**Kick-off: dog-ear single-coil pickup, neck position**

Several small guitar workshops want a passive single-coil pickup that drops into guitars already routed for the dog-ear pattern. We will make 10,000 a year, and the workshops will finish them in small batches.

**It must fit**
- Two No. 4 round-head wood screws (2.8 mm shank), 96.8 mm apart, into the guitar's top.
- A cavity 87 x 36 mm with 6.35 mm corner radii, at least 12 mm deep, which the pickup must hide.
- Six strings at 10 mm pitch. Fretted, they come down to 16 mm above the top.
- Between fingerboard and pickguard: no wider than 46 mm. The cover may stand at most 12.5 mm above the top.

**It must do**
- Let the player balance each string with a flat screwdriver, cover on, over at least 3 mm of height. A setting must stay put.
- Give 100 mV or more from hard-picked strings.
- Measure 7 to 9 kilohm, to match the bridge pickups in use.
- Leave through a braided, screened cable. Any metal adjuster that the player touches must be earthed, at every setting.

**It must survive**
- 50 N of screwdriver pressure on any string's adjuster.
- A 20 N tug on the cable, straight away from the pickup's back, with none of it reaching the winding.
- Sweat, and 60 °C in a parked car.

**Mass and cost**
- At most 150 g without the cable, because hollow guitars get neck-heavy.
- Material and labour under 16 dollars, tooling apart. Spend on tools where that saves handwork; avoid second operations and loose hardware.

Processes and suppliers are open.

## Design

**What the guitar leaves us**

1. **Load cases.** A screwdriver pushes 50 N into the guitar, at worst near mid-span. A cable tug lifts 20 N off the back. Both must end in the wood, not in the cover or the fine wire.

2. **Magnets under the coil.** Rod magnets through the coil are simpler, but give no screwdriver adjustment. Bar magnets beside the coil would keep it shallow, but a 25.5 mm coil plus two 12.7 mm bars is 50.9 mm, over the 46 mm allowed. So two bars lie behind the coil with a steel keeper between them, and six steel screws carry the flux to the strings.

3. **A stack hung in the cavity.** Cover face 1.5 mm, gap 0.5, bobbin 9.1, magnets 3.2 and plate 0.8 make 15.1 mm. Standing on the top, that breaks the 12.5 mm limit. A stepped baseplate therefore hangs the stack from two tabs, with its back 4.0 mm below the guitar's top. The cover stands 11.1 mm high.

**Turns, wire and ohms**

4. **9,500 turns of AWG 42 (0.063 mm).** The winding is 6.5 mm high and 9 mm deep round a 58 x 7.5 mm core. Copper fills 9,500 x 0.00312 / 58.5 = 51%, which is realistic for fine wire. The mean turn is 152.8 mm, so 1,452 m of wire gives 8.0 kilohm. At the same turns and fill, AWG 43 gives about 9.7 kilohm and AWG 41 about 6.6; both miss the range.

**Flux to six strings**

5. **Alnico 5 bars, 57 x 12.7 x 3.2 mm**, magnetised across their width, both south edges against the keeper. They repel each other but grip the steel. Ribs on the bobbin stop their ends at 0.2 mm, and the plate's lips stand 0.5 mm off their outer edges.

6. **Keeper, mild steel, 57 x 5 x 3.2 mm.** Its 3.1 mm holes leave 0.05 mm round each 3 mm pole. The magnets are bought at +0.05/0 mm on thickness, so the keeper does not hold the plate off them.

**A screw that stays where the player leaves it**

7. **M3 poles that form their own thread in the bobbin.** Springs or inserts would add loose hardware, against the cost aim. The moulded bore is 2.5 to 2.6 mm and is threaded over 6.3 mm, so friction should hold the setting, which a test must show. At 50 N the thread sees 50 / (π x 2.87 x 6.3) = 0.9 MPa, against a shear strength of roughly 20 MPa for ABS.

8. **Tapped M3 holes in the plate.** They earth the poles. A soft steel screw should not be asked to form a thread in nickel silver, so the die taps it.

9. **Travel.** From flush with the cover, a pole goes down 0.8 mm until its head meets the bobbin. It goes up 3.1 mm until a brass ring nut on its tip meets the plate: the tip stands 4.4 mm out of the back, less 0.3 mm for its point and 1 mm for the ring. The full thread is then still through the plate. Without the ring a pole could be turned on until it lost its earth and came out. A common M3 nut, 5.5 mm across flats, would hit the assembly screw 5 mm away; a 4 mm ring clears that screw's 5.5 mm head by 0.25 mm.

**One plate as hanger, clamp and earth**

10. **Nickel silver, 0.8 mm.** Steel would short the magnets' outer edges to the keeper. Nickel silver is non-magnetic, needs no plating and resists sweat. The base is 84.4 x 33 mm, and its R2.5 corners clear the cavity's R6.35.

11. **Lips along both long sides.** With 50 N at an inner pole, the plate alone bends under about 1,070 N·mm. With 3.5 mm lips its section modulus is 5.3 mm³, so the stress is 200 MPa, against roughly 400 MPa yield for half-hard strip. The lips also make it over ten times stiffer than a flat sheet.

12. **One assembly screw, 3 x 12 mm.** It passes lug, plate and keeper and bites 7.2 mm into the bobbin. The six poles tie the rest of the length, so a second screw earns nothing.

13. **A brass lug takes the cable.** The braid is soldered 9.2 mm from the screw. The lug is 5.5 mm wide at the screw, to clear the rings of the poles beside it. A 20 N tug pries on the lug's heel, 2.75 mm behind the screw: 20 x 11.95 / 2.75 = 87 N, or 1.3 MPa on the plastic thread. The lug itself bends at the edge of the screw's head, 6.45 mm from the braid: 20 x 6.45 = 129 N·mm on a section modulus of 0.59 mm³ is 220 MPa, against roughly 350 MPa yield for half-hard brass.

**A cover that carries nothing**

14. **Black ABS, 119 x 41.2 mm, walls of 1.4 to 1.5 mm.** A 0.8 mm brass cover would weigh about 44 g against 10 g, and bring the pickup to about 164 g. The tabs lie flush in 0.8 mm recesses in the ears, so the rim seats on the wood. The 0.5 mm gap over the bobbin lets it seat first.

**Making 10,000 a year**

- **Cover:** two-plate mould; 1° draft, holes along the pull, edge gate on a long side.
- **Bobbin:** ABS, moulded with two slides in the winding gap and used as moulded. Flanges taper 0.6° along the slides, and bores are cored from both faces.
- **Baseplate:** progressive die, including tapping; one 0.8 mm bend radius throughout; tumbled.
- **Keeper:** sawn from bright bar, drilled in one set-up, tumbled, zinc plated. Webs of 0.85 mm beside the holes are too thin to punch through 3.2 mm.
- **Ground lug:** half-hard brass C260, progressive die, tumbled, tinned.
- **Labels:** die-cut, one of black PET film, one of paper for the measured resistance.
- **Bought:** magnets, pole screws, stop rings turned from 4 mm brass rod, thread-locker, assembly screw, wire, leads, braided cable, paper tape, solder, heat-shrink sleeve.

**Order of assembly**

1. Solder the ground lead to the wire's start, feed it through the bobbin's back flange and tape the joint to the core.
2. Wind the coil. Solder on the hot lead, feed it through its own hole, and tape joint and coil.
3. Lay on the keeper. Slide in the magnets, south edges inward; the bars must repel each other.
4. Feed both leads through the plate's 4 mm end hole and seat the plate. Hold the stack in a jig, with a pin in the unused screw hole, until the poles are in.
5. Solder braid and ground lead to the lug, off the plate. Fit it with the assembly screw.
6. Run each pole 11 mm in from the back and out again, so that the plate's thread leads it and both threads are in step. Then drive it from the strings' side until its head seats. Put a dot of thread-locker inside a stop ring and run the ring on until 0.3 mm of the tip shows. Keep the locker off the plate's thread, which must turn, and off the ABS, which it can crack.
7. Measure resistance, check polarity and apply the labels.
8. Splice the hot lead to the cable's core and shrink the sleeve over it.
9. Slide on the cover.

**Check against the brief**

| Target | Verdict |
|---|---|
| Screws 96.8 mm apart | Met: 3.3 mm holes at 96.8 mm, over 4.6 mm tab slots |
| Cavity 87 x 36 mm, hidden | Met: about 0.4 mm clear at the plate's corners and 0.5 mm where the legs bend into the tabs; the cover overlaps all round |
| Cavity depth 12 mm | Met: lowest pole tip 9.2 mm down, ground lead about 9 mm |
| Strings at 10 mm pitch | Met |
| Width 46 mm, cover height 12.5 mm | Met: 41.2 and 11.1 mm |
| Strings down to 16 mm | Met: a pole raised 3.1 mm stands at 14.2 mm |
| 3 mm adjustment | Met: 3.9 mm |
| Setting stays put | To be tested, also after heat |
| 100 mV | To be tested; estimate 100 to 300 mV |
| 7 to 9 kilohm | Met by calculation: 8.0; each coil is measured |
| Screened cable | Met |
| Adjusters earthed at every setting | Met by geometry: the rings stop the poles after 4.4 - 0.3 - 1 = 3.1 mm of rise, with the plate's thread still full; contact and the rings' hold to be tested |
| 50 N screwdriver | Met by calculation: 0.9 MPa in the thread against roughly 20, 200 MPa in the plate against roughly 400 |
| 20 N tug | Lug and screw hold by calculation; solder joint to be tested. That nothing reaches the winding isn't shown: measure how far the core slips inside the braid under the tug, and give the hot lead more slack than that |
| Sweat, 60 °C | To be tested |
| 150 g | Met by calculation: about 130 g |
| 16 dollars | Not costed: part prices and assembly time must be added up before release. The limit decided the formed threads, the single screw and the one-piece plate |

**Trade-offs I accept**

- Six stop rings are loose hardware, and running them on is handwork. They are the price of poles that stay in and stay earthed. The brief says to avoid loose hardware, but it also demands earth at every setting, and that comes first.
- The plate's thread is only 1.6 turns. It is there for earth; the bobbin's thread carries the load.
- The leads pass a bare hole edge, and blunt pole tips stand out of the back. The hole's edge is tumbled smooth, and the tips lie inside the cavity.
- The plate fences only the magnets' long sides, so the bobbin's ribs hold their ends.
- The coil is not potted, so it may pick up handling noise. The plastic cover does not screen the front.
- A cavity 1 mm smaller each way would not take the plate, and the cover is too tall for guitars with a low neck pickup.

design.py (build123d, millimetres) builds the pieces and their assembly, and ends with product, the parts list, where each made piece names the folder of its shop programs. Its other words: bodies: what moves as one, the first standing still; joins: how the copies of a body hold; joints: a tree, each at 0 in the pose drawn; holds_by: the pair that keeps a setting, or hand, or load; loose: taken away before the rest moves; flexible: thin and springy; stops: copies that meet at the end of a range; cables: drawn only; order: each copy with the way it comes from, and how far; show: about six seconds of the product at work; stands: false if it is held, hung or bolted down; mounted: what a wall, door or bench holds; part_of: the larger machine; in_place: wound, tied or threaded where it sits; yearly: how many are made in a year; spec: the ratings, loads, sizes and flows of such a product.

FILE: design.py
"""Dog-ear single-coil guitar pickup, lying face down."""
from math import pi, radians, tan

from build123d import *


# Faces to the guitar and its strings
MOUNT_SPAN, MOUNT_D = 96.8, 3.3
POLES, PITCH = 6, 10  # 50 mm string spacing
SCREW_X, SPARE_X = 2 * PITCH, PITCH  # assembly holes; soapbar mounting holes

# Cover
COVER_L, COVER_W, WALL, DRAFT = 119, 41.2, 1.5, 1
COVER_H = 11.1
ROOM_L, ROOM_R = 84.4, 5.5
EAR_TIP_R, EAR_ROOT_R = 9.5, 8
EAR_ROOT_T, EAR_TIP_T, EAR_FILLET, RIM_FLARE = 3.2, 2.4, 0.8, 0.1
EDGE_R, HEAD_HOLE_D, MOUNT_SEAT_D = 2.2, 5.6, 7
RECESS_L, RECESS_W = 107, 16
STEP_L, EJECTOR_X, EJECTOR_Y, EJECTOR_D = 113.4, 45.4, 13, 4.5
STEP_DEPTH, EJECTOR_DEPTH = 0.3, 0.1

# Baseplate
PLATE_L, PLATE_W, PLATE_R, BEND_R = 84.4, 33, 2.5, 0.8
PLATE_T, PLATE_H, LIP_H = 0.8, 4.8, 3.5
LIP_L = PLATE_L - 2 * PLATE_R
TABS_L, TAB_W, TAB_R, SLOT_W, SLOT_R = 104, 14.6, 2.5, 4.6, 0.5
CLEAR_D, LEAD_X, LEAD_HOLE_D = 3.3, 35, 4
RECESS_DEPTH = PLATE_T  # the tabs lie flush in the ears, so the cover's rim seats on the guitar

# Bobbin and winding
BOBBIN_L, BOBBIN_W, BOBBIN_R, FLANGE_T, BOBBIN_DRAFT = 81, 32, 4.5, 1.3, 0.6
CORE_L, CORE_W, CORE_FILLET, WINDING_H = 58, 7.5, 0.4, 6.5
SEAT_D, SEAT_DEPTH, ENTRY_D, ENTRY_L = 5.5, 1.8, 3.4, 1  # room for the poles' heads and necks
BORE_D, PILOT_D = 2.5, 2.35  # as moulded: the poles and the assembly screw form their own tight threads
GATE_WALL = 2  # the floor of the middle hole, where the melt enters from the strings' side
STOP_L, STOP_T, STOP_H, STOP_PLAY = 8, 1, 1.5, 0.2  # ribs at both ends of each magnet
BOBBIN_H = WINDING_H + 2 * FLANGE_T
TURNS, WIRE_D, COIL_BUILD = 9500, 0.063, 9  # AWG 42
MEAN_TURN = 2 * (CORE_L - CORE_W) + pi * (CORE_W + COIL_BUILD)
KILOHMS = TURNS * MEAN_TURN * 17.2e-9 / (pi * WIRE_D**2 / 4)
TAPE_W, TAPE_T = 6, 0.2
EXIT_D, FINISH_ANGLE = 1.5, -35  # the two leads leave the winding through holes in the back flange

# Magnetic circuit
MAGNET_L, MAGNET_W, MAGNET_T, MAGNET_EDGE = 57, 12.7, 3.2, 0.3
KEEPER_L, KEEPER_W, KEEPER_HOLE_D = MAGNET_L, 5, 3.1  # bright bar, never thicker than the magnets, close round the poles
MAGNET_Y = (KEEPER_W + MAGNET_W) / 2
POLE_D, POINT, CUP_D, CUP_DEPTH = 3, 0.3, 1.5, 0.3
POLE_L, POLE_PITCH = 19.5, 0.5  # M3
RING_D, RING_T = 4, 1  # a ring nut on each pole's tip stops it against the plate; it passes the lug and its screw
HEAD_D, HEAD_H, CROWN, NECK_R = 5, 3, 0.6, 0.2
DRIVE_W, DRIVE_DEPTH, POLE_RISE = 0.8, 1.2, 3
SHANK_L = POLE_L - HEAD_H

# Assembly screw and ground lug
SCREW_D, SCREW_HEAD_D, SCREW_HEAD_H = 3, 5.5, 2.4
SCREW_L, SCREW_PITCH = 12, 1.1
CROSS_L, CROSS_W, CROSS_DEPTH = 3.6, 0.9, 1.6
LUG_W, LUG_SHOULDER, LUG_NECK_W, LUG_R, LUG_ANGLE = 5.5, 5.3, 3.6, 0.4, -7
PAD_W, PAD_FROM, LUG_L = 8.2, 7.2, 12.6
LUG_T, LUG_LIP_H = 0.8, 3

# Wiring and labels
BRAID_D, BRAID_Y, CABLE_CORE_D, LEAD_D = 2.8, 9.2, 1.9, 1
SOLDER_L, SOLDER_H, SOLDER_R = 7.6, 3.3, 0.4
SLEEVE_L, SLEEVE_D, SLEEVE_TIP_D, SLEEVE_T = 17.5, 3.4, 1.1, 0.2
SLEEVE_AT = (-9, 8.3, 2.2)
SLEEVE_BELLY = [(-6, 1.6), (-8, 1.5), (-9.5, 1.2), (-12, 1.1), (-15, 0.7)]  # it steps down where the wires' insulation ends
BRAID_PATH = [(29, 9, 2), (30.5, 13, 3), (28, 23, 4), (32.5, 29, 5), (41, 26, 6), (59, 15, 8), (72, 18, 11), (87, 30, 16),
              (90.5, 42, 22), (82, 68, 30)]
HOT_PATH = [(31, -1, 1.5), (25, 3.5, 1.5), (18, 6.5, 1.5)]
GROUND_PATH = [(37, 3.5, 2), (34.5, 5.5, 2.5), (30.5, 6.5, 4), (27.5, 9, 4.5)]
LABEL_T, LABEL_R = 0.1, 0.5
NAME_LABEL, NAME_LABEL_AT = (22, 6.5), (-0.5, -7.5)
TEST_LABEL, TEST_LABEL_AT = (19, 11.5), (3, 9)

# Levels above the cover's face
TAB_Z = COVER_H - RECESS_DEPTH
BACK_Z = TAB_Z + PLATE_H
MAGNET_Z = BACK_Z - PLATE_T - MAGNET_T
BOBBIN_Z = MAGNET_Z - BOBBIN_H
POLE_DROP = BOBBIN_Z + SEAT_DEPTH - HEAD_H
RING_Z = POLE_L - POINT - RING_T  # with the pole flush with the cover

POLE_XS = [(i - (POLES - 1) / 2) * PITCH for i in range(POLES)]
POLE_AT = [(x, 0) for x in POLE_XS]
SCREW_AT = [(-SCREW_X, 0), (SCREW_X, 0)]
SPARE_AT = [(-SPARE_X, 0), (SPARE_X, 0)]
COIL_END, COIL_R = Pos((CORE_L - CORE_W) / 2, 0), CORE_W / 2 + COIL_BUILD  # the winding's round end
START_EXIT = Pos(CORE_L / 2 + EXIT_D, 0)
FINISH_EXIT = COIL_END * Rot(Z=FINISH_ANGLE) * Pos(COIL_R + EXIT_D / 2, 0)
UP = (Align.CENTER, Align.CENTER, Align.MIN)
DOWN = (Align.CENTER, Align.CENTER, Align.MAX)


def turned_up(at, height, t, r):
    """Section of a sheet's right-angle bend and its flange, whose outer face stands at x = at."""
    with BuildSketch() as section:
        with BuildLine():
            FilletPolyline((at - r - 2 * t, 0), (at, 0), (at, height), radius=r + t)
            FilletPolyline((at - r - 2 * t, t), (at - t, t), (at - t, height), radius=r)
            Line((at - r - 2 * t, 0), (at - r - 2 * t, t))
            Line((at, height), (at - t, height))
        make_face()
    return section.sketch


def make_cover():
    rim, ear_z = Plane.XY.offset(COVER_H), COVER_H - EAR_ROOT_T
    apex = COVER_L / 2 + EAR_TIP_R * (2**0.5 - 1)  # the ears' flanks run at 45 degrees
    root = apex - COVER_W / 2
    with BuildPart() as cover:
        with BuildSketch(rim):
            RectangleRounded(ROOM_L + 2 * WALL, COVER_W - 2 * RIM_FLARE, ROOM_R + WALL)
        extrude(amount=-COVER_H, taper=DRAFT)
        fillet(cover.edges().group_by(Axis.Z)[0], EDGE_R)
        with Locations(rim):
            Box(COVER_L, 2 * COVER_W, EAR_ROOT_T, align=DOWN)
        fillet(cover.faces().filter_by(Axis.Z).sort_by(Axis.Z)[1].inner_wires()[0].edges(), EAR_FILLET)
        with BuildSketch(rim) as ears:
            Polygon((apex, 0), (root, COVER_W / 2), (-root, COVER_W / 2), (-apex, 0),
                    (-root, -COVER_W / 2), (root, -COVER_W / 2), align=None)
            fillet(ears.vertices().group_by(Axis.Y)[1], EAR_TIP_R)
            fillet(ears.vertices().filter_by(lambda v: abs(v.Y) > COVER_W / 2 - 0.01), EAR_ROOT_R)
        extrude(amount=-COVER_H, taper=DRAFT, mode=Mode.INTERSECT)
        with BuildSketch(Plane.XZ):  # the ears slope to their tips
            Polygon((ROOM_L / 2 + 2 * WALL, ear_z), (COVER_L / 2, ear_z), (COVER_L / 2, COVER_H - EAR_TIP_T), align=None)
            mirror(about=Plane.YZ)
        extrude(amount=COVER_W, both=True, mode=Mode.SUBTRACT)
        with BuildSketch(rim):
            RectangleRounded(ROOM_L, COVER_W - 2 * WALL, ROOM_R)
        extrude(amount=WALL - COVER_H, taper=DRAFT, mode=Mode.SUBTRACT)
        fillet(cover.edges().filter_by_position(Axis.Z, WALL - 0.01, WALL + 0.01), EDGE_R - WALL)
        with Locations(rim):
            Box(RECESS_L, RECESS_W, RECESS_DEPTH, align=DOWN, mode=Mode.SUBTRACT)
            Box(STEP_L, RECESS_W, STEP_DEPTH, align=DOWN, mode=Mode.SUBTRACT)
            with GridLocations(2 * EJECTOR_X, 2 * EJECTOR_Y, 2, 2):
                Hole(EJECTOR_D / 2, EJECTOR_DEPTH)
        with Locations(POLE_AT):
            Hole(HEAD_HOLE_D / 2)
        with Locations((0, 0, ear_z)):  # flat seats for the mounting screws' heads
            with GridLocations(MOUNT_SPAN, 0, 2, 1):
                Cylinder(MOUNT_SEAT_D / 2, EAR_ROOT_T - EAR_TIP_T, align=UP)
                Hole(MOUNT_D / 2)
    return cover.part


def make_baseplate():
    bend = BEND_R + PLATE_T
    with BuildPart() as plate:
        with BuildSketch():
            RectangleRounded(PLATE_L, PLATE_W, PLATE_R)
            with GridLocations(0, PLATE_W, 1, 2):
                Rectangle(LIP_L, 2 * bend, mode=Mode.SUBTRACT)
            with GridLocations(PLATE_L, 0, 2, 1):
                Rectangle(2 * bend, TAB_W, mode=Mode.SUBTRACT)
        extrude(amount=PLATE_T)
        with BuildSketch(Plane.YZ):  # lips, lanced at their ends
            add(turned_up(PLATE_W / 2, LIP_H, PLATE_T, BEND_R))
            mirror(about=Plane.YZ)
        extrude(amount=LIP_L / 2, both=True)
        with BuildSketch(Plane.XZ):  # legs, each bent out again into its tab
            leg = turned_up(PLATE_L / 2, PLATE_H - bend, PLATE_T, BEND_R)
            add(leg)
            add(Pos(PLATE_L - PLATE_T, PLATE_H) * Rot(Z=180) * leg)
            mirror(about=Plane.YZ)
        extrude(amount=TAB_W / 2, both=True)
        with BuildSketch(Plane.XY.offset(PLATE_H)) as tabs:
            RectangleRounded(TABS_L, TAB_W, TAB_R)
            Rectangle(PLATE_L + 2 * BEND_R, TAB_W, mode=Mode.SUBTRACT)
            with GridLocations(TABS_L, 0, 2, 1):
                SlotCenterToCenter(TABS_L - MOUNT_SPAN, SLOT_W, mode=Mode.SUBTRACT)
            fillet(tabs.vertices().filter_by(lambda v: abs(v.X) > TABS_L / 2 - SLOT_R and abs(v.Y) < SLOT_W), SLOT_R)
        extrude(amount=-PLATE_T)
        with Locations(POLE_AT):  # tapped M3: the thread earths each pole and ties plate to bobbin
            Hole(POLE_D / 2)
        with Locations(SCREW_AT + SPARE_AT):
            Hole(CLEAR_D / 2)
        with Locations((LEAD_X, 0)):
            Hole(LEAD_HOLE_D / 2)
    return plate.part


def make_bobbin():
    taper = BOBBIN_W / 2 * tan(radians(BOBBIN_DRAFT))
    with BuildPart() as bobbin:
        with BuildSketch():
            RectangleRounded(BOBBIN_L, BOBBIN_W, BOBBIN_R)
        extrude(amount=BOBBIN_H)
        with BuildSketch(Plane.YZ):  # the winding gap opens toward both sides
            Polygon((0, FLANGE_T), (BOBBIN_W / 2, FLANGE_T - taper), (BOBBIN_W / 2, BOBBIN_H - FLANGE_T + taper),
                    (0, BOBBIN_H - FLANGE_T), align=None)
            mirror(about=Plane.YZ)
        extrude(amount=BOBBIN_L / 2, both=True, mode=Mode.SUBTRACT)
        with BuildSketch():
            SlotOverall(CORE_L, CORE_W)
        extrude(amount=BOBBIN_H)
        roots = bobbin.edges().filter_by(lambda e: e.bounding_box().size.Z < FLANGE_T and abs(e.center().X) < CORE_L / 2
                                         and 0 < round(abs(e.center().Y), 2) <= CORE_W / 2)
        fillet(roots, CORE_FILLET)
        with BuildSketch(Plane.XY.offset(SEAT_DEPTH)):  # seats for the poles' heads
            with Locations(POLE_AT):
                Circle(SEAT_D / 2)
        extrude(amount=-SEAT_DEPTH, taper=-BOBBIN_DRAFT, mode=Mode.SUBTRACT)
        fillet(bobbin.edges(Select.LAST).group_by(Axis.Z)[-1], NECK_R)
        with Locations(POLE_AT):
            Cylinder(ENTRY_D / 2, SEAT_DEPTH + ENTRY_L, align=UP, mode=Mode.SUBTRACT)
        with BuildSketch(Plane.XY.offset(BOBBIN_H / 2)):  # cored from both faces
            with Locations(POLE_AT):
                Circle(BORE_D / 2)
            with Locations(SCREW_AT + SPARE_AT):
                Circle(PILOT_D / 2)
        extrude(amount=BOBBIN_H, both=True, taper=-BOBBIN_DRAFT, mode=Mode.SUBTRACT)
        with Locations(Plane.XY.offset(BOBBIN_H)):
            Hole(PILOT_D / 2, BOBBIN_H - GATE_WALL)  # for the winder's spindle
            with Locations(START_EXIT, FINISH_EXIT):
                Hole(EXIT_D / 2, FLANGE_T)
            with GridLocations(MAGNET_L + 2 * STOP_PLAY + STOP_T, 2 * MAGNET_Y, 2, 2):
                Box(STOP_T, STOP_L, STOP_H, align=UP)
    return bobbin.part


def make_keeper():
    with BuildPart() as keeper:
        Box(KEEPER_L, KEEPER_W, MAGNET_T, align=UP)
        with Locations(POLE_AT):
            Hole(KEEPER_HOLE_D / 2)
        with Locations(SCREW_AT):
            Hole(CLEAR_D / 2)
    return keeper.part


def make_pole_screw():
    with BuildPart() as screw:
        with BuildSketch(Plane.XZ) as section:
            with BuildLine():
                Polyline((0, HEAD_H), (0, CUP_DEPTH - SHANK_L), (CUP_D / 2 - CUP_DEPTH, CUP_DEPTH - SHANK_L),
                         (CUP_D / 2, -SHANK_L), (POLE_D / 2 - POINT, -SHANK_L), (POLE_D / 2, POINT - SHANK_L),
                         (POLE_D / 2, 0), (HEAD_D / 2, 0), (HEAD_D / 2, HEAD_H - CROWN))
                TangentArc((0, HEAD_H), (HEAD_D / 2, HEAD_H - CROWN), tangent=(1, 0))
            make_face()
            fillet(section.vertices().filter_by_position(Axis.Y, 0, 0), NECK_R)
        revolve(axis=Axis.Z)
        with Locations((0, 0, HEAD_H)):
            Box(2 * HEAD_D, DRIVE_W, DRIVE_DEPTH, align=DOWN, mode=Mode.SUBTRACT)
    return screw.part


def make_ground_lug():
    flat_end = LUG_L - BEND_R - LUG_T
    with BuildPart() as lug:
        with BuildSketch() as outline:
            with BuildLine():
                Polyline((LUG_W / 2, 0), (LUG_W / 2, LUG_SHOULDER), (LUG_NECK_W / 2, LUG_SHOULDER), (LUG_NECK_W / 2, PAD_FROM),
                         (PAD_W / 2, PAD_FROM), (PAD_W / 2, flat_end), (0, flat_end))
                mirror(about=Plane.YZ)
                ThreePointArc((-LUG_W / 2, 0), (0, -LUG_W / 2), (LUG_W / 2, 0))
            make_face()
            fillet(outline.vertices().filter_by_position(Axis.Y, LUG_SHOULDER, PAD_FROM), LUG_R)
            Circle(CLEAR_D / 2, mode=Mode.SUBTRACT)
        extrude(amount=LUG_T)
        with BuildSketch(Plane.YZ):  # the lip that the braid is soldered against
            add(turned_up(LUG_L, LUG_LIP_H, LUG_T, BEND_R))
        extrude(amount=PAD_W / 2, both=True)
    return lug.part


def make_label(size):
    with BuildPart() as label:
        with BuildSketch():
            RectangleRounded(*size, LABEL_R)
        extrude(amount=LABEL_T)
    return label.part


def make_name_label():
    return make_label(NAME_LABEL)


def make_test_label():
    return make_label(TEST_LABEL)


def make_wrap(inside, build, height):
    with BuildPart() as wrap:
        with BuildSketch():
            SlotCenterToCenter(CORE_L - CORE_W, inside + 2 * build)
            SlotCenterToCenter(CORE_L - CORE_W, inside, mode=Mode.SUBTRACT)
        extrude(amount=height / 2, both=True)
    return wrap.part


def make_coil():
    with BuildPart() as coil:
        add(make_wrap(CORE_W, COIL_BUILD, WINDING_H))
        fillet([e for face in coil.faces().filter_by(Axis.Z) for e in face.inner_wires()[0].edges()], CORE_FILLET)
    return coil.part


def make_coil_tape():
    return make_wrap(2 * COIL_R, TAPE_T, TAPE_W)


def make_magnet():  # its long edge toward -y is the south pole
    with BuildPart() as magnet:
        Box(MAGNET_L, MAGNET_W, MAGNET_T, align=UP)
        chamfer(magnet.edges().filter_by(Axis.X), MAGNET_EDGE)
    return magnet.part


def make_stop_ring():
    with BuildPart() as ring:
        Cylinder(RING_D / 2, RING_T, align=UP)
        Cylinder(POLE_D / 2, RING_T, align=UP, mode=Mode.SUBTRACT)  # tapped M3
    return ring.part


def make_assembly_screw():
    with BuildPart() as screw:
        with BuildSketch(Plane.XZ):
            with BuildLine():
                Polyline((0, SCREW_HEAD_H), (0, -SCREW_L), (SCREW_D / 4, -SCREW_L), (SCREW_D / 2, SCREW_PITCH - SCREW_L),
                         (SCREW_D / 2, 0), (SCREW_HEAD_D / 2, 0), (SCREW_HEAD_D / 2, SCREW_HEAD_H / 2))
                TangentArc((0, SCREW_HEAD_H), (SCREW_HEAD_D / 2, SCREW_HEAD_H / 2), tangent=(1, 0))
            make_face()
        revolve(axis=Axis.Z)
        for plane in (Plane.XZ, Plane.YZ):  # cross recess
            with BuildSketch(plane):
                Polygon((-CROSS_L / 2, SCREW_HEAD_H), (-CROSS_W / 2, SCREW_HEAD_H - CROSS_DEPTH),
                        (CROSS_W / 2, SCREW_HEAD_H - CROSS_DEPTH), (CROSS_L / 2, SCREW_HEAD_H), align=None)
            extrude(amount=CROSS_W / 2, both=True, mode=Mode.SUBTRACT)
    return screw.part


def make_solder():
    """The bead between the braid and the lug's lip."""
    with BuildPart() as bead:
        with BuildSketch(Plane.YZ) as section:
            with BuildLine():
                Polyline((BRAID_Y, SOLDER_H), (BRAID_Y, LUG_T), (LUG_L - LUG_T, LUG_T), (LUG_L - LUG_T, LUG_LIP_H))
                SagittaArc((BRAID_Y, SOLDER_H), (LUG_L - LUG_T, LUG_LIP_H), SOLDER_R)
            make_face()
            fillet(section.vertices().group_by(Axis.Y)[0].sort_by(Axis.X)[-1], BEND_R)
        extrude(amount=SOLDER_L / 2, both=True)
        fillet(bead.edges().filter_by(GeomType.CIRCLE).filter_by(lambda e: e.radius > 2 * BEND_R), SOLDER_R)
    return bead.part


def make_splice_sleeve():
    with BuildPart() as sleeve:
        with BuildSketch():
            with BuildLine():
                for wall in (0, SLEEVE_T):
                    Spline((0, SLEEVE_D / 2 - wall), *[(x, r - wall) for x, r in SLEEVE_BELLY],
                           (wall - SLEEVE_L, SLEEVE_TIP_D / 2 - wall), tangents=((-1, 0), (-1, 0)))
                Line((0, SLEEVE_D / 2), (0, SLEEVE_D / 2 - SLEEVE_T))
                Polyline((-SLEEVE_L, SLEEVE_TIP_D / 2), (-SLEEVE_L, 0), (SLEEVE_T - SLEEVE_L, 0), (SLEEVE_T - SLEEVE_L, SLEEVE_TIP_D / 2 - SLEEVE_T))
            make_face()
        revolve(axis=Axis.X)
    return sleeve.part


BACK = Pos(0, 0, BACK_Z)
LUG = BACK * Pos(SCREW_X, 0) * Rot(Z=LUG_ANGLE)
SLEEVE = LUG * Pos(SLEEVE_AT)
BRAID_Z = LUG_T + BRAID_D / 2

if __name__ == "__main__":
    pole, ring, magnet = make_pole_screw(), make_stop_ring(), make_magnet()
    assembly = Compound(children=[
        make_cover(),  # Cover-1
        Pos(0, 0, BOBBIN_Z) * make_bobbin(),  # Bobbin-1
        Pos(0, 0, BOBBIN_Z + BOBBIN_H / 2) * make_coil(),  # Coil-1
        Pos(0, 0, BOBBIN_Z + BOBBIN_H / 2) * make_coil_tape(),  # Coil tape-1
        *[Pos(x, 0, HEAD_H) * Rot(X=180) * pole for x in POLE_XS],  # Pole screw
        *[Pos(x, 0, RING_Z) * ring for x in POLE_XS],  # Stop ring
        Pos(0, 0, MAGNET_Z) * make_keeper(),  # Keeper-1
        *[Rot(Z=turn) * Pos(0, MAGNET_Y, MAGNET_Z) * magnet for turn in (180, 0)],  # Magnet
        BACK * Rot(X=180) * make_baseplate(),  # Baseplate-1
        LUG * make_ground_lug(),  # Ground lug-1
        LUG * Pos(0, 0, LUG_T) * make_assembly_screw(),  # Assembly screw-1
        LUG * make_solder(),  # Solder-1
        SLEEVE * make_splice_sleeve(),  # Splice sleeve-1
        BACK * Pos(*NAME_LABEL_AT) * make_name_label(),  # Name label-1
        BACK * Pos(*TEST_LABEL_AT) * make_test_label(),  # Test label-1
    ])


def on(place, x, y, z):
    return tuple((place * Pos(x, y, z)).position)


def cable(d, finish, *points):
    """Each point is a place, or a place and a direction."""
    return {"d": d, "finish": finish, "through": [["pickup", *p] if len(p) == 2 else ["pickup", p] for p in points]}


ALONG = tuple(LUG.x_axis.direction)
AGAINST = tuple(-LUG.x_axis.direction)
RISE, FALL = (0, 0, 1), (0, 0, -1)
SPLICE, BRAID_END = on(SLEEVE, -SLEEVE_L / 2, 0, 0), on(LUG, -PAD_W / 2, BRAID_Y, BRAID_Z)

COIL_Z, FLANGE_Z, GAP_Z = BOBBIN_Z + BOBBIN_H / 2, MAGNET_Z - FLANGE_T / 2, MAGNET_Z + MAGNET_T / 2
TINNED_END = on(BACK, *GROUND_PATH[-1])
POLE_NAMES = [f"Pole screw-{i + 1}" for i in range(POLES)]
RING_NAMES = [f"Stop ring-{i + 1}" for i in range(POLES)]
RAISED = 360 * POLE_RISE / POLE_PITCH
STOPPED = 360 * (RING_Z - BACK_Z) / POLE_PITCH
SEATED = -360 * POLE_DROP / POLE_PITCH

product = {
    "name": "Dog-ear single-coil guitar pickup",
    "yearly": 10000,  # of the works that makes the pieces; a small winder finishes some hundreds of them
    "part_of": "electric guitar",
    "stands": False,
    "mounted": ["Baseplate-1"],  # the installer's two wood screws clamp both the tabs and the cover's ears on the guitar

    "pieces": {
        "Cover": {"folder": "cover", "material": "ABS", "finish": "black plastic"},
        "Bobbin": {"folder": "bobbin", "material": "ABS", "finish": "black plastic"},
        "Baseplate": {"folder": "baseplate", "material": "nickel silver", "finish": "bare nickel alloy"},
        "Keeper": {"folder": "keeper", "material": "mild steel S235", "finish": "#85858a metal"},  # dull zinc
        "Ground lug": {"folder": "ground_lug", "material": "brass C260", "finish": "tin"},
        "Name label": {"folder": "name_label", "material": "PET", "finish": "black plastic"},
        "Test label": {"folder": "test_label", "material": "card", "finish": "#d8d3c2 paper"},
        "Coil": {"bought": f"enamelled copper wire AWG 42, {TURNS} turns, {KILOHMS:.1f} kOhm", "material": "copper", "finish": "copper", "grams": 42},
        "Coil tape": {"bought": "adhesive paper tape 6 mm", "material": "card", "finish": "black paper"},
        "Magnet": {"bought": f"Alnico 5 bar magnet {MAGNET_L} x {MAGNET_W} x {MAGNET_T} +0.05/0, magnetised across its width, south edge marked",
                   "material": "alnico", "finish": "dark grey steel", "grams": 16.2},
        "Pole screw": {"bought": f"pickup pole screw M3, {POLE_L} long, slotted fillister head, 1022 steel, nickel plated", "material": "steel", "finish": "nickel", "threads": [
            # One M3 thread: it forms its own in the bobbin, and its tip runs in the plate's tapped hole
            {"male": True, "d": POLE_D, "pitch": -POLE_PITCH, "from": [0, 0, HEAD_H - GAP_Z], "to": [0, 0, -2 * POLE_PITCH]},
            {"male": True, "d": POLE_D, "pitch": POLE_PITCH, "from": [0, 0, -SHANK_L], "to": [0, 0, HEAD_H - GAP_Z]}]},
        "Stop ring": {"bought": f"brass ring nut M3, {RING_D} mm across, {RING_T} mm high", "material": "brass C260", "finish": "#b8a05c metal"},
        "Assembly screw": {"bought": "thread-forming screw for plastics 3 x 12, 5.5 mm pan head, cross recess", "material": "steel", "finish": "zinc steel", "threads": [
            {"male": True, "d": SCREW_D, "pitch": -SCREW_PITCH, "from": [0, 0, 0], "to": [0, 0, -SCREW_L]}]},
        "Solder": {"bought": "tin solder, flux cored", "material": "tin", "finish": "tin"},
        "Splice sleeve": {"bought": "heat-shrink sleeve 3.2 x 18, 2:1", "material": "polyolefin", "finish": "black rubber", "flexible": True},
    },
    "bodies": {"pickup": ["Baseplate-1"], "cover": ["Cover-1"], **{f"pole {i + 1}": [name, RING_NAMES[i]] for i, name in enumerate(POLE_NAMES)}},
    "joins": [
        ["Coil-1", "Bobbin-1", "linked"], ["Coil tape-1", "Coil-1", "glue"],
        ["Magnet-1", "Keeper-1", "magnet"], ["Magnet-2", "Keeper-1", "magnet"],
        ["Solder-1", "Ground lug-1", "solder"],  # soft solder, by iron
        *[[ring_name, name, "glue"] for ring_name, name in zip(RING_NAMES, POLE_NAMES)],  # thread-locker
        ["Name label-1", "Baseplate-1", "glue"], ["Test label-1", "Baseplate-1", "glue"],
    ],
    "joints": [{"name": f"raise {i + 1}", "type": "screw", "on": "pickup", "moves": f"pole {i + 1}", "at": [x, 0, HEAD_H], "axis": FALL,
                "pitch": POLE_PITCH, "range": [SEATED, STOPPED], "holds_by": [POLE_NAMES[i], "Bobbin-1"]}
               for i, x in enumerate(POLE_XS)]
    # The cover is only slid on as sold; on the guitar it is screwed down, and the poles are set through it
    + [{"name": "uncover", "type": "slide", "on": "pickup", "moves": "cover", "at": [0, 0, 0], "axis": FALL, "range": [0, 2 * COVER_H], "loose": True}],
    "stops": [{"joint": f"raise {i + 1}", "at": SEATED, "between": [name, "Bobbin-1"]} for i, name in enumerate(POLE_NAMES)]
    + [{"joint": f"raise {i + 1}", "at": STOPPED, "between": [name, "Baseplate-1"]} for i, name in enumerate(RING_NAMES)],
    "cables": [
        cable(BRAID_D, "#99937f metal", (BRAID_END, ALONG), on(LUG, PAD_W / 2, BRAID_Y, BRAID_Z), *[on(BACK, *p) for p in BRAID_PATH]),
        # Its cloth-covered core, soldered to the hot lead inside the sleeve
        cable(CABLE_CORE_D, "black fabric", (BRAID_END, AGAINST), on(SLEEVE, 0, LEAD_D / 2, 0), (SPLICE, AGAINST)),
        # Hot lead: soldered to the winding's finish and bound in under the coil's tape, then through flange and plate to the splice
        cable(LEAD_D, "black rubber", (on(COIL_END, 0, -COIL_R, COIL_Z), (1, 0, 0)), (on(FINISH_EXIT, 0, 0, FLANGE_Z), RISE),
              (LEAD_X, -LEAD_HOLE_D, GAP_Z), (on(BACK, LEAD_X, -LEAD_D, -PLATE_T / 2), RISE),
              *[on(BACK, *p) for p in HOT_PATH], (on(SLEEVE, 0, -LEAD_D, 0), AGAINST), (SPLICE, AGAINST)),
        # Ground lead: soldered to the winding's start, taped to the core and wound over, then through flange and plate to the lug
        cable(LEAD_D, "black rubber", (on(START_EXIT, 0, 0, COIL_Z), RISE), (on(START_EXIT, 0, 0, FLANGE_Z), RISE),
              (LEAD_X - LEAD_HOLE_D / 2, LEAD_D / 2, GAP_Z), (on(BACK, LEAD_X + LEAD_D / 2, LEAD_D, -PLATE_T / 2), RISE),
              *[on(BACK, *p) for p in GROUND_PATH]),
        # Its bare end, in the lug's solder
        cable(LEAD_D / 2, "tin", TINNED_END, on(LUG, SOLDER_L / 2 - LEAD_D, (BRAID_Y + LUG_L) / 2, LUG_LIP_H)),
    ],
    "order": [
        {"put": ["Bobbin-1"]},
        {"put": ["Coil-1"], "in_place": "wound"},  # both lead joints are soldered clear of the bobbin, and taped
        {"put": ["Coil tape-1"], "in_place": "wound"},
        {"put": ["Keeper-1"], "from": RISE, "travel": 15},
        # Both south edges go against the keeper: the bars repel each other, and all six heads are south
        {"put": ["Magnet-1"], "from": [0, -1, 0], "travel": 20},
        {"put": ["Magnet-2"], "from": [0, 1, 0], "travel": 20},
        {"put": ["Baseplate-1"], "from": RISE, "travel": 15},  # with both leads fed through its end hole
        # Braid and ground lead are soldered while the lug is off the plate; the bead is melted on
        {"group": "tail", "steps": [{"put": ["Ground lug-1"]}, {"put": ["Solder-1"], "from": RISE, "travel": 10}]},
        {"put": ["@tail"], "from": RISE, "travel": 10},
        {"put": ["Assembly screw-1"], "from": RISE, "travel": 20},
        # Each pole is first run in from the back and out again: the plate's thread leads it, so the bobbin's is formed in step
        {"put": POLE_NAMES, "from": FALL, "travel": 25},  # driven through bobbin and plate while a jig holds the stack shut and in line
        {"put": RING_NAMES, "from": RISE, "travel": 10},  # run onto the tips with thread-locker
        {"put": ["Name label-1", "Test label-1"], "from": RISE, "travel": 10},
        {"put": ["Splice sleeve-1"], "from": AGAINST, "travel": 20},  # slid on wide and then shrunk
        {"put": ["Cover-1"], "from": FALL, "travel": 20},
    ],
    "show": [
        {"move": {"uncover": 2 * COVER_H}, "seconds": 1},
        *[{"move": {f"raise {i + 1}": RAISED * share, f"raise {POLES - i}": RAISED * share}, "seconds": 1} for i, share in enumerate((1 / 3, 2 / 3, 1))],
        {"move": {f"raise {i + 1}": 0 for i in range(POLES)}, "seconds": 1.2},
        {"move": {"uncover": 0}, "seconds": 1},
    ],
    "spec": {
        "size": [COVER_L, COVER_W, None],
        "grams": 130,
        "loads": [{"on": "Pole screw-3", "newtons": 50, "way": RISE},  # a screwdriver
                  {"on": "Ground lug-1", "newtons": 20, "way": RISE, "at": on(LUG, 0, BRAID_Y, LUG_T)}],  # a tug on the cable
        "mates": [["Cover-1", f"holes {MOUNT_SPAN}"]],
    },
}
